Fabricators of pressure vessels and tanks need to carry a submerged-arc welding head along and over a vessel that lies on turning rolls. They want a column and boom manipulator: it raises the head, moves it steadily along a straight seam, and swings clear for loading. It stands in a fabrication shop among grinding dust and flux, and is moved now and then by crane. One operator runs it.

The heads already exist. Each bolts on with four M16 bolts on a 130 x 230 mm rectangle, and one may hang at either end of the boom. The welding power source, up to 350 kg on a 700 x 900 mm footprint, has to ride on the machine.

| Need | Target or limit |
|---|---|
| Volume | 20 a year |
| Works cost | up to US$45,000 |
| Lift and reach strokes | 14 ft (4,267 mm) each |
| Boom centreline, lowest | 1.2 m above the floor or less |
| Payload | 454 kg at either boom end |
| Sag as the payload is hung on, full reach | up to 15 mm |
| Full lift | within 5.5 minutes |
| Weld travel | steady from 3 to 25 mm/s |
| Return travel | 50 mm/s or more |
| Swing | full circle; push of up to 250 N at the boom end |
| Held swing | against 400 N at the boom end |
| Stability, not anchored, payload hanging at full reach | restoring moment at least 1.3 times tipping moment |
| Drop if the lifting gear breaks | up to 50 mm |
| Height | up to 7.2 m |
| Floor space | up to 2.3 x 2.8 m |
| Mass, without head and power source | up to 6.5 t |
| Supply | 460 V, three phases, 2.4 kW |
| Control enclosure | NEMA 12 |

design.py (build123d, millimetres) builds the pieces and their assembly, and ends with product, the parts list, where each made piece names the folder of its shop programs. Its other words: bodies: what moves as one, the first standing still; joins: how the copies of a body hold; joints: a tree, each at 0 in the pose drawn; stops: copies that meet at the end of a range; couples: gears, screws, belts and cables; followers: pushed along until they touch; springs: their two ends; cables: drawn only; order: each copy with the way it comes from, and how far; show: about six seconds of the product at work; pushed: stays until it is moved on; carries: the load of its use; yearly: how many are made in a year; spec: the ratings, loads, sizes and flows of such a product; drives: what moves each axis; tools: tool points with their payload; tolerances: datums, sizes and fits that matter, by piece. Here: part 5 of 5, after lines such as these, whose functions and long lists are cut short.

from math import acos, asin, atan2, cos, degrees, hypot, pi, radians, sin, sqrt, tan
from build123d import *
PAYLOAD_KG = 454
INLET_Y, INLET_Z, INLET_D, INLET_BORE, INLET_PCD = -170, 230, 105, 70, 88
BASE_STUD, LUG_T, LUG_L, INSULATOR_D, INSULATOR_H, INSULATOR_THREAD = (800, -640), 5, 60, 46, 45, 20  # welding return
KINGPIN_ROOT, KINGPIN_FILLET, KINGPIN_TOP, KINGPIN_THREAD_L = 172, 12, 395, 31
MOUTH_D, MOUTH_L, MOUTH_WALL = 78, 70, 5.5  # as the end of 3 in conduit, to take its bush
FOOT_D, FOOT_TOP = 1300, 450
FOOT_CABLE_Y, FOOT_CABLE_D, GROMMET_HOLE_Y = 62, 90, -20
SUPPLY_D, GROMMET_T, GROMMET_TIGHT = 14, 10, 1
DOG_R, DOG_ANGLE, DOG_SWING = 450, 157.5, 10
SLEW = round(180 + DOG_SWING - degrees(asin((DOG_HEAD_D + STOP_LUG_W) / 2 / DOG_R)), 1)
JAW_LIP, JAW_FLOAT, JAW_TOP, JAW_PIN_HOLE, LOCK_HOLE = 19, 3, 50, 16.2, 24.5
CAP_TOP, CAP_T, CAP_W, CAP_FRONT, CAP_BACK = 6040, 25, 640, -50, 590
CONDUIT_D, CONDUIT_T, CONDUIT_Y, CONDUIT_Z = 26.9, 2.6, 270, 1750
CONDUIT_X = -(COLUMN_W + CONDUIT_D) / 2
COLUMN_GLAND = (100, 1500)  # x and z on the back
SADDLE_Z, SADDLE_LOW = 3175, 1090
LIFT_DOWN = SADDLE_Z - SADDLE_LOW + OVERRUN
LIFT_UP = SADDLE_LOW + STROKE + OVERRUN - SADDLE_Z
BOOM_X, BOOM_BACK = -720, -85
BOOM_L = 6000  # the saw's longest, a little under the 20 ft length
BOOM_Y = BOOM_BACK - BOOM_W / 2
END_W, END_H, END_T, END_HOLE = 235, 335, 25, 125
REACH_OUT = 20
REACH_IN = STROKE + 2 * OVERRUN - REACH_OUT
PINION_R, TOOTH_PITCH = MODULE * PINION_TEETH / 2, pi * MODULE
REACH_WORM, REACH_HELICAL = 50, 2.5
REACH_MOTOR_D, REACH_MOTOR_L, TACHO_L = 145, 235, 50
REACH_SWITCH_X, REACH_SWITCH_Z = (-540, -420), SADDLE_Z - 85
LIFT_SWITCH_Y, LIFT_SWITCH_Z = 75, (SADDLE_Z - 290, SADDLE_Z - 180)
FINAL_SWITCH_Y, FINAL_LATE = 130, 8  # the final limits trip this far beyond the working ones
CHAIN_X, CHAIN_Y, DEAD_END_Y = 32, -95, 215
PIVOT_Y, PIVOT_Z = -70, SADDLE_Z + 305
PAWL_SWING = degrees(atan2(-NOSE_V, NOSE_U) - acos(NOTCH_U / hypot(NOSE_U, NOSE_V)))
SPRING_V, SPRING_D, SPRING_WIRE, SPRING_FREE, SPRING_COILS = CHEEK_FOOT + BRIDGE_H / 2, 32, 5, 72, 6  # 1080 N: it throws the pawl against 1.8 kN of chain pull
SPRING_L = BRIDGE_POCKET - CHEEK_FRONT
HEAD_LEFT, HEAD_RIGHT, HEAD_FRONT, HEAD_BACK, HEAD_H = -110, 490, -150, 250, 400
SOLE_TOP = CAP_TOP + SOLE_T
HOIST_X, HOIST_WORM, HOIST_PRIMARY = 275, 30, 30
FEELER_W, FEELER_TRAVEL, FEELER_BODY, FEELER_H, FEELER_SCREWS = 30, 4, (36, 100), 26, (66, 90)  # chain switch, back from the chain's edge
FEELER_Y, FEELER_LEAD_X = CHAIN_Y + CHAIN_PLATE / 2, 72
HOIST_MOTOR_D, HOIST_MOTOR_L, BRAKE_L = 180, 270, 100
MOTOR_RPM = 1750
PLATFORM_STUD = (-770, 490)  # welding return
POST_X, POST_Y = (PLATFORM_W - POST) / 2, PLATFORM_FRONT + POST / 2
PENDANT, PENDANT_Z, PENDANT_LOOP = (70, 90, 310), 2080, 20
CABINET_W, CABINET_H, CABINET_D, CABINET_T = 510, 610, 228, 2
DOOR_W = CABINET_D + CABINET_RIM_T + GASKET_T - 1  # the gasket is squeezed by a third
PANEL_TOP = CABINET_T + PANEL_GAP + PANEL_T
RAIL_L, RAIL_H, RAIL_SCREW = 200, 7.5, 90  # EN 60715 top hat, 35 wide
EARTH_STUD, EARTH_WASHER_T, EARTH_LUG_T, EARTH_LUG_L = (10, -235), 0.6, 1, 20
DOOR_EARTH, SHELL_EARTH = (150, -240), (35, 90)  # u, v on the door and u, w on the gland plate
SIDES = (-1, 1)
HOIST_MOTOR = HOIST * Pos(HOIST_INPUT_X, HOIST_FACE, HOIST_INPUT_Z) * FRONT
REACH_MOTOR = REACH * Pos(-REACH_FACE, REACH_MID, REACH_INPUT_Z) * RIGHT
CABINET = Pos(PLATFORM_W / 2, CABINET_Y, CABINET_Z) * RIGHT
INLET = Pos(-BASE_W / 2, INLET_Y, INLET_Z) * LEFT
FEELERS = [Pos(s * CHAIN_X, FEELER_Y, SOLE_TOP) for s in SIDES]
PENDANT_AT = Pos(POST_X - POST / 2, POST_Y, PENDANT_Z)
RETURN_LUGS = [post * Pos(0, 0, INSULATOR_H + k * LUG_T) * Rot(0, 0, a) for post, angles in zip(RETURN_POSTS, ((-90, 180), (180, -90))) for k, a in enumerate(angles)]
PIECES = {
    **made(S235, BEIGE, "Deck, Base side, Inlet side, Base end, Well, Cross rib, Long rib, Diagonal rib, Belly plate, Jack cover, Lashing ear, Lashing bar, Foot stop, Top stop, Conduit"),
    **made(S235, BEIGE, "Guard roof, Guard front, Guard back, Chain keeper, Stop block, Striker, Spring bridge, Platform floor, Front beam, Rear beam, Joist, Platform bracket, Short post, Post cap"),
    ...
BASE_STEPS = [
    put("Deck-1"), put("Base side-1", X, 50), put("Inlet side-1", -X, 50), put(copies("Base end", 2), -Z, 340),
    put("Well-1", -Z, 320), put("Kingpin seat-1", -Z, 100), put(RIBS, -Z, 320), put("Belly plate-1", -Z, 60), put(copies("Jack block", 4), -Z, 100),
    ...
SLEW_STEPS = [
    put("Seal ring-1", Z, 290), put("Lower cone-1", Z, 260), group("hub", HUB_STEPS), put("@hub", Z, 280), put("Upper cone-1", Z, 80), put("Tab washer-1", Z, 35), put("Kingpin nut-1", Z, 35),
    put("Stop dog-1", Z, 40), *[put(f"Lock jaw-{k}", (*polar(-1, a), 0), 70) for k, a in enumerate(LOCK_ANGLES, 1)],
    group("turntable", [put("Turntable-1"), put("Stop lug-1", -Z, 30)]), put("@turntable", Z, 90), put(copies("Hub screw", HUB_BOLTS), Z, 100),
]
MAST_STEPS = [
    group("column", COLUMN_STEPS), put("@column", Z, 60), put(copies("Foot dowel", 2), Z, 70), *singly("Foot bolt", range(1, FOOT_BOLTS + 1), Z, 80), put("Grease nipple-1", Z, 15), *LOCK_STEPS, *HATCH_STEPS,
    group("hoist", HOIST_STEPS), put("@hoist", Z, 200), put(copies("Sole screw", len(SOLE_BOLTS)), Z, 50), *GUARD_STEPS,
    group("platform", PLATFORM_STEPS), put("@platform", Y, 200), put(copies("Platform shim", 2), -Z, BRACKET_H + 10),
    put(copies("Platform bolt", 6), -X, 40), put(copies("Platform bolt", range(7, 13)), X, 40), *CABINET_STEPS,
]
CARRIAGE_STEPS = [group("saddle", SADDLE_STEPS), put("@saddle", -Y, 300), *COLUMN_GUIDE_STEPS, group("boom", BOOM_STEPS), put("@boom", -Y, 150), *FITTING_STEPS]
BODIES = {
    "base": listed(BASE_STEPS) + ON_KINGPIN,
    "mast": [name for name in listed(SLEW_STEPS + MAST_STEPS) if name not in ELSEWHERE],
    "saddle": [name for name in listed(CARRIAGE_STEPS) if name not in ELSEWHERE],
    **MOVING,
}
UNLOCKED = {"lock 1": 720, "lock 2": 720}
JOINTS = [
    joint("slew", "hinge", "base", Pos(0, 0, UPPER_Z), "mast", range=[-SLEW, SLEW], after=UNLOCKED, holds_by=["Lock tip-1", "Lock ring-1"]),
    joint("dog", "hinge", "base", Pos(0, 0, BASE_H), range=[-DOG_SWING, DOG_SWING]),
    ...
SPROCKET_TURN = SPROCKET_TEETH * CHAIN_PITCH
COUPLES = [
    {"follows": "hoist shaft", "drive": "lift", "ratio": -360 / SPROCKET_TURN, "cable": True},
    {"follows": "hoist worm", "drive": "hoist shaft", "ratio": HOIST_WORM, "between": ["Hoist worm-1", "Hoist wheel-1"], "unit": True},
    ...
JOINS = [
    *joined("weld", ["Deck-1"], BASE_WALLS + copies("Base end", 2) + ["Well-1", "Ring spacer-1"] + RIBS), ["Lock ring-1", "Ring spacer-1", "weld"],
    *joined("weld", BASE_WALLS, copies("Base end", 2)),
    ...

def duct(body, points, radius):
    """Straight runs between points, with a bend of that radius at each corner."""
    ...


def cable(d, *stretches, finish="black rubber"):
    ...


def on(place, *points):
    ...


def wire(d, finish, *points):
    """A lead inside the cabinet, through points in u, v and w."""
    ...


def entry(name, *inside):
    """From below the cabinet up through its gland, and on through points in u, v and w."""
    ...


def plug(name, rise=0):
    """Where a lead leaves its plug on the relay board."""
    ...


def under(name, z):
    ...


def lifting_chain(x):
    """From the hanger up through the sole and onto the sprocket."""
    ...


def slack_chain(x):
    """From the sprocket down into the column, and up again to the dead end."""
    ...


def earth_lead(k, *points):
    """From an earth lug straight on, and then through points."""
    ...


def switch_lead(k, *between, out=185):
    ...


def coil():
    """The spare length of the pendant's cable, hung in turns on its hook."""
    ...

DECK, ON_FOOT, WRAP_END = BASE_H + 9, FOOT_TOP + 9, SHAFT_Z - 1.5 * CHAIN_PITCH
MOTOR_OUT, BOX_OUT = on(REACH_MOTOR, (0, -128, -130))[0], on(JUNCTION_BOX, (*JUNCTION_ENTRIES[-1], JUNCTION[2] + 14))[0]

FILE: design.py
HOIST_IN, HOIST_EARTH, HOIST_SWITCHES = on(HOIST_MOTOR, (-155, 0, -130), (-105, -45, -150), (-105, -45, -110))
FEELER_ENTRIES = [on(place, (s * (FEELER_W / 2 + 5), sum(FEELER_SCREWS) / 2, FEELER_H / 2))[0] for place in FEELERS for s in SIDES]
RETURNS = [on(place, (LUG_L, 0, 10))[0] for place in RETURN_LUGS]
OFF_LUG = EARTH_WASHER_T + 3

# Supply rails
#   460 V, three phases, 10 A: inlet, kingpin, column, terminals, isolator, main fuses; four cores of 2.5 mm2, the earth core ending on the earth terminals.
#     The cable is rated for torsion, and twists over the 1.4 m between kingpin grommet and column gland: 130 degrees a metre at the slew stops
#   230 V, 6.5 A: control fuses, transformer, earthed on one side; feeds the 24 V supply, and the thyristor drive through the fourth pole of the main contactor
#   24 V DC, 2.5 A, minus earthed: control supply; feeds the relay board, the pendant, the switches and the contactor coils, and meets the drive only at its isolated inputs
# Loads and sensors
#   hoist motor, 2.2 A and 15 A at starting: main contactor, load monitor, lift contactors, overload relay, terminals, hoist cable of 7 x 1.5 mm2 in the conduit, one core of which earths the motor
#   overload relay: its break contact lies in the common return of the lift contactors' coils
#   load monitor: set to 115% of the power that lifts the rated load, it breaks the coil of the raising contactor before a snagged head can tip the machine
#   two chain switches: in series, by two cores of the hoist cable; a slack or broken chain breaks the coil of the lowering contactor
#   hoist brake: across two motor leads in the terminal box, so that it falls in whenever the motor is off
#   reach motor, 3.8 A and 5.7 A at the current limit: thyristor drive, terminals, reach cable of 3 x 1.5 mm2 with a screened pair for the tachometer.
#     Switched off or without mains, the drive lays its resistor across the armature, which stops the loaded boom within 8 mm
#   four working limit switches: junction box, switch cable, relay board; each breaks the coil of the relay that drives toward it
#   stop circuit: cabinet stop button, phase relay, the lift's two final limits and pendant stop button in series; each drops the main contactor and all relays.
#     Only the start button, wired through the travel selector's off position, latches them in again
#   pendant, on 9 m of cable: up, down, rapid and start buttons; travel selector in, off, out, which stays set; a weld selector, with which a dry contact runs the power source while the boom travels
#   welding return: two leads of 95 mm2, each over 5.5 m long, between insulated posts on platform and deck; neither frame, bearings nor earth core carry any of it
# Earth
#   panel, gland plate and door each have a lead to the earth terminals; the column has one to the hoist motor's earth
#   saddle and reducers are earthed through their motors' bare mounting faces, and the base through the inlet's shell
CABLES = [
    *[run(s * CHAIN_X) for run in (lifting_chain, slack_chain) for s in SIDES],
    cable(SUPPLY_D, duct("base", [*on(INLET, (0, 0, -55)), (-760, INLET_Y, INLET_Z), (-720, INLET_Y, 20), (0, 0, 20), (0, 0, KINGPIN_TOP - MOUTH_L - 20)], 48),
          duct("mast", [(0, 0, KINGPIN_TOP - MOUTH_L - 10), (0, 0, KINGPIN_TOP - MOUTH_L + 10), (0, FOOT_CABLE_Y + GROMMET_HOLE_Y, FOOT_TOP - GROMMET_T / 2), (0, 80, 545), (0, 100, 1000), (COLUMN_GLAND[0], 170, COLUMN_GLAND[1]),
                        (COLUMN_GLAND[0], 390, COLUMN_GLAND[1]), (COLUMN_GLAND[0], 390, 1040), (420, 700, 800), (760, 860, 640), under("supply", 820),
                        *entry("supply", (180, -250, 150), (170, -250, 45), (170, -180, 45))[1:]], 48)),
    cable(12, duct("mast", [HOIST_IN, (60, HOIST_IN[1], HOIST_IN[2]), (-60, HOIST_IN[1], CAP_TOP + 75), (CONDUIT_X, CONDUIT_Y, CAP_TOP + 75), (CONDUIT_X, CONDUIT_Y, CONDUIT_Z - 60), (CONDUIT_X, 350, 1600), (-215, 375, 1500), (-215, 375, 1000), (600, 560, 900), (820, 760, 720), under("hoist", 880),
                            *entry("hoist", (120, -250, 150), (120, -250, 45), (120, -180, 45))[1:]], 41)),
    cable(14, duct("saddle", [MOTOR_OUT, (MOTOR_OUT[0], MOTOR_OUT[1], 3080), (-700, 150, 2900), (-660, 165, 2620)], 120),
          duct("mast", [(-590, 160, 1470), (-500, 150, 950), (-420, 140, 690), (-400, -120, 490), (-400, -330, ON_FOOT), (-380, -570, ON_FOOT), (-400, -720, DECK), (-640, -560, DECK), (-800, -150, DECK), (-760, 380, DECK), (-480, 720, DECK), (100, 860, DECK), (600, 760, 420), under("reach", 760),
                        *entry("reach", (60, -250, 150), (60, -250, 45), (60, -180, 45))[1:]], 48)),
    cable(10, duct("saddle", [BOX_OUT, (BOX_OUT[0], 175, BOX_OUT[2]), (BOX_OUT[0], 175, 2520), (-590, 185, 2330)], 60),
          duct("mast", [(-580, 180, 1470), (-490, 175, 950), (-440, 260, 640), (-640, 330, 480), (-760, 160, DECK + 30), (-740, -200, DECK), (-830, -260, DECK + 14), (-860, 300, DECK), (-520, 760, DECK), (120, 820, DECK + 16), (620, 640, 520), under("switches", 800),
                        *entry("switches", (-90, -255, 150), plug("switches", 100), plug("switches"))[1:]], 36)),
    cable(10, duct("mast", [*on(PENDANT_AT, (-PENDANT[0] / 2, 0, -30)), (751, POST_Y, 1900), (790, 415, 1500), (840, 425, 1200), *coil(), (950, 355, 700), (980, 440, 580), under("pendant", 760),
                            *entry("pendant", (-170, -255, 150), plug("pendant", 100), plug("pendant"))[1:]], 36)),
    cable(16, duct("mast", [RETURNS[2], (-900, *RETURNS[2][1:]), (-900, PLATFORM_STUD[1], 1150), (-780, 430, 640), (-700, 480, DECK + 30)], 56),
          duct("base", [(-640, 640, DECK + 18), (-380, 1060, DECK + 2), (-880, 1080, DECK), (-880, 500, DECK + 18), (-880, -450, DECK), (-560, -850, DECK), (0, -800, DECK), (420, -900, DECK), (BASE_STUD[0], -900, RETURNS[0][2]), RETURNS[0]], 120)),
    cable(16, duct("mast", [RETURNS[3], (PLATFORM_STUD[0], 360, RETURNS[3][2]), (PLATFORM_STUD[0], 360, 1100), (-500, 470, 560), (-420, 680, DECK + 50)], 56),
          duct("base", [(-330, 800, DECK + 34), (-20, 1130, DECK), (-915, 1130, DECK), (-915, -470, DECK), (-580, -890, DECK), (0, -770, DECK), (330, -760, DECK), (560, BASE_STUD[1], RETURNS[1][2]), RETURNS[1]], 120)),
    switch_lead(0, (-440, LIFT_SWITCH_Y, LIFT_SWITCH_Z[1]), (-468, 165, 2900)),
    switch_lead(1, (-450, LIFT_SWITCH_Y, LIFT_SWITCH_Z[0]), (-496, 165, 2860)),
    switch_lead(2, (REACH_SWITCH_X[1], 175, REACH_SWITCH_Z)),
    switch_lead(3, (REACH_SWITCH_X[0], 165, REACH_SWITCH_Z)),
    switch_lead(4, (-435, FINAL_SWITCH_Y, LIFT_SWITCH_Z[1]), (-450, 220, 2900), out=240),
    switch_lead(5, (-435, FINAL_SWITCH_Y, LIFT_SWITCH_Z[0]), (-440, 200, 2820), out=220),
    cable(6, duct("mast", FEELER_ENTRIES[1:3], 20)),
    cable(6, duct("mast", [FEELER_ENTRIES[3], (FEELER_LEAD_X, *FEELER_ENTRIES[3][1:]), (FEELER_LEAD_X, 90, SOLE_TOP + FEELER_H), (FEELER_LEAD_X, 300, SOLE_TOP + FEELER_H), (*HOIST_SWITCHES[:2], SOLE_TOP + 60), HOIST_SWITCHES], 19)),
    cable(7, duct("saddle", on(REACH_MOTOR, (0, -55, -REACH_MOTOR_L - 25), (0, -92, -REACH_MOTOR_L - 25), (0, -92, -165)), 24)),
    cable(7, duct("mast", on(HOIST_MOTOR, (-100, 0, -HOIST_MOTOR_L - 50), (-125, 0, -HOIST_MOTOR_L - 50), (-125, 0, -175)), 24)),
    wire(8, "black plastic", (168, -120, 40), (168, -85, 40), (168, -85, 160), (225, -85, 160), (225, 100, 160)),
    wire(8, "black plastic", (198, 115, 160), (160, 115, 160), (160, 115, 50), (160, 150, 50)),
    wire(8, "black plastic", (160, 230, 40), (160, 265, 40), (100, 265, 40), (100, 230, 40)),
    wire(6, "black plastic", (140, 230, 62), (140, 255, 62), (40, 255, 62), (40, 230, 62)),
    wire(8, "black plastic", (84, 150, 36), (84, 118, 36), (24, 118, 36), (24, 150, 36)),
    wire(8, "black plastic", (20, 230, 36), (20, 262, 36), (-40, 262, 36), (-40, 230, 36)),
    wire(5, "black plastic", (148, 230, 50), (148, 255, 50), (192, 255, 50), (192, 230, 50)),
    wire(8, "black plastic", (-65, 230, 50), (-65, 262, 50), (-125, 262, 50), (-125, 230, 50)),
    wire(8, "black plastic", (-125, 150, 50), (-125, 112, 50), (-125, 112, 115), (12, 112, 115), (12, -85, 115), (120, -85, 115), (120, -85, 40), (120, -120, 40)),
    wire(6, "black plastic", (40, 150, 62), (40, 120, 62), (80, 100, 62), (80, 75, 62)),
    wire(6, "red plastic", (105, 75, 62), (105, 150, 62)),
    wire(6, "red plastic", (78, 230, 74), (78, 268, 74), (0, 268, 74), (0, 98, 74), (-60, 98, 50), (-60, 75, 40)),
    wire(5, "red plastic", (130, 75, 85), (130, 132, 85), (-180, 132, 85), (-180, 150, 80)),
    wire(5, "blue plastic", (-165, 150, 40), (-165, 110, 40), (-195, 80, 40), (-195, -70, 85), plug("supply", 35), plug("supply")),
    wire(6, "blue plastic", plug("drive"), plug("drive", 60), (-149, -10, 120), (-149, -10, PANEL_TOP + 50)),
    wire(5, "blue plastic", plug("contactors"), plug("contactors", 45), (0, -65, 90), (0, 90, 60), (-25, 120, 60), (-25, 150, 60)),
    wire(5, "blue plastic", (plug("contactors")[0] + 7, *plug("contactors")[1:]), (plug("contactors")[0] + 7, plug("contactors")[1], 100), (22, -70, 100), (22, 128, 50), (92, 128, 50), (92, 150, 50)),
    wire(5, "blue plastic", (198, 225, 150), (175, 225, 150), (175, 225, 110), (190, 220, 90), (190, 220, PANEL_TOP + RAIL_H + 46)),
    wire(5, "blue plastic", (-25, 230, 70), (-25, 252, 70), (14, 252, 70), (14, 230, 70)),
    wire(5, "blue plastic", (-95, 150, 60), (-95, 105, 60), (-95, 105, 130), (75, -85, 130), (75, -85, 45), (75, -120, 45)),
    wire(5, "blue plastic", plug("weld"), plug("weld", 40), (48, -85, 70), (48, -85, 34), (48, -120, 34)),
    wire(5, "green plastic", (-180, 230, 40), (-180, 268, 40), (-180, 268, 110), (215, 268, 110), (215, -90, 110), (175, -90, 30), (175, -120, 30)),
    wire(5, "blue plastic", (198, 225, 160), (plug("stop")[0], 225, 160), plug("stop", 110), plug("stop")),
    wire(7, "grey plastic", (-29, -10, 40), (6, -10, 40), (6, -92, 40), (60, -92, 40), (60, -120, 40)),
    wire(5, "blue plastic", (-80, 230, 70), (-80, 252, 70), (-116, 252, 70), (-116, 230, 70)),
    wire(5, "green plastic", (95, -55, 45), (95, -120, 45)),
    earth_lead(0, *on(CABINET, (55, EARTH_STUD[1], PANEL_TOP + OFF_LUG), (55, -180, 28))),
    earth_lead(1, (*HOIST_EARTH[:2], CAP_TOP + OFF_LUG), HOIST_EARTH),
    earth_lead(2, *on(CABINET, (90, CABINET_T + OFF_LUG - CABINET_H / 2, SHELL_EARTH[1]), (90, -240, SHELL_EARTH[1]), (90, -240, 45), (90, -180, 45))),
    earth_lead(3, *on(CABINET, (205, DOOR_EARTH[1], DOOR_W - OFF_LUG), (205, DOOR_EARTH[1], 26), (145, DOOR_EARTH[1], 26), (145, -180, 26))),
]

LIFT_SPEED = MOTOR_RPM / 60 / (HOIST_WORM * HOIST_PRIMARY) * SPROCKET_TURN
REACH_SPEED = MOTOR_RPM / 60 / (REACH_WORM * REACH_HELICAL) * 2 * pi * PINION_R

product = {
    "name": "Column and boom welding manipulator, 14 x 14 ft",
    "yearly": 20,
    "pieces": PIECES,
    "bodies": BODIES,
    "joins": JOINS,
    "joints": JOINTS,
    "stops": [
        *[{"joint": name, "at": s * end, "between": ["Stop dog-1", "Deck-1"]} for name, end in (("slew", SLEW), ("dog", DOG_SWING)) for s in SIDES],
        *[{"joint": f"jaw {k}", "at": at, "between": [f"Lock jaw-{k}", "Lock ring-1"]} for k in (1, 2) for at in (-JAW_FLOAT, 0)],
        {"joint": "lift", "at": -LIFT_DOWN, "between": ["Column guide-1", "Foot stop-1"]},
        {"joint": "lift", "at": LIFT_UP, "between": ["Column guide-2", "Top stop-1"]},
        {"joint": "reach", "at": REACH_OUT, "between": ["Stop block-2", "Stop block-1"]},
        {"joint": "reach", "at": -REACH_IN, "between": ["Stop block-3", "Stop block-1"]},
        {"joint": "pawl", "at": 0, "between": ["Pawl-1", "Saddle plate-1"]},
        {"joint": "pawl", "at": round(PAWL_SWING, 2), "between": ["Pawl-1", "Ladder-1"]},
    ],
    "couples": COUPLES,
    "followers": [
        {"joint": "dog", "between": ["Stop dog-1", "Stop lug-1"], "pushed": True},
        *[{"joint": f"jaw {k}", "between": [f"Lock tip-{k}", "Lock ring-1"], "toward": -1} for k in (1, 2)],
        *[{"joint": f"switch {k}", "between": [f"Switch plunger-{k}", f"Striker-{k}"], "toward": -1} for k in range(1, 7)],
    ],
    "springs": [{"copy": "Pawl spring-1", "from": ["saddle", [0, PIVOT_Y - SPRING_L, PIVOT_Z + SPRING_V]], "to": ["pawl", [0, PIVOT_Y, PIVOT_Z + SPRING_V]]}],
    # Lift: 6.1 N m x 900 x 0.32 at the sprockets. Reach: 3.05 N m x 125 x 0.6 at the pinion.
    "drives": [
        {"joint": "lift", "by": ["Hoist motor-1", "Hoist rotor-1"], "rated": 22800, "peak": 34000, "speed": round(LIFT_SPEED, 1), "brake": True},
        {"joint": "reach", "by": ["Reach motor-1", "Reach rotor-1"], "rated": 5800, "peak": 8700, "speed": round(REACH_SPEED, 1)},
    ],
    # Either end plate takes the payload; the right one reaches further.
    "tools": [{"on": "End plate-2", "at": [BOOM_X + BOOM_L + END_T, BOOM_Y, SADDLE_Z], "payload_kg": PAYLOAD_KG}],
    "carries": [{"on": ["End plate-2"], "newtons": round(PAYLOAD_KG * 9.81)}],
    "cables": CABLES,
    "tolerances": {"together": [["Turntable", "Foot"]]},
    "order": BASE_STEPS + SLEW_STEPS + MAST_STEPS + CARRIAGE_STEPS,
    "show": [
        {"move": {"reach": -3200, "lift": 1500, **UNLOCKED}, "seconds": 1.6},
        {"move": {"slew": -60}, "seconds": 1.2},
        {"move": {"lift": -1200, **dict.fromkeys(UNLOCKED, 0)}, "seconds": 1.4},
        {"move": {"reach": -100}, "seconds": 2.2, "steady": True},
    ],
    "spec": {"grams": 5443000, "size": [None, None, CAP_TOP + HEAD_H], "volts": 460, "watts": 2400},
}
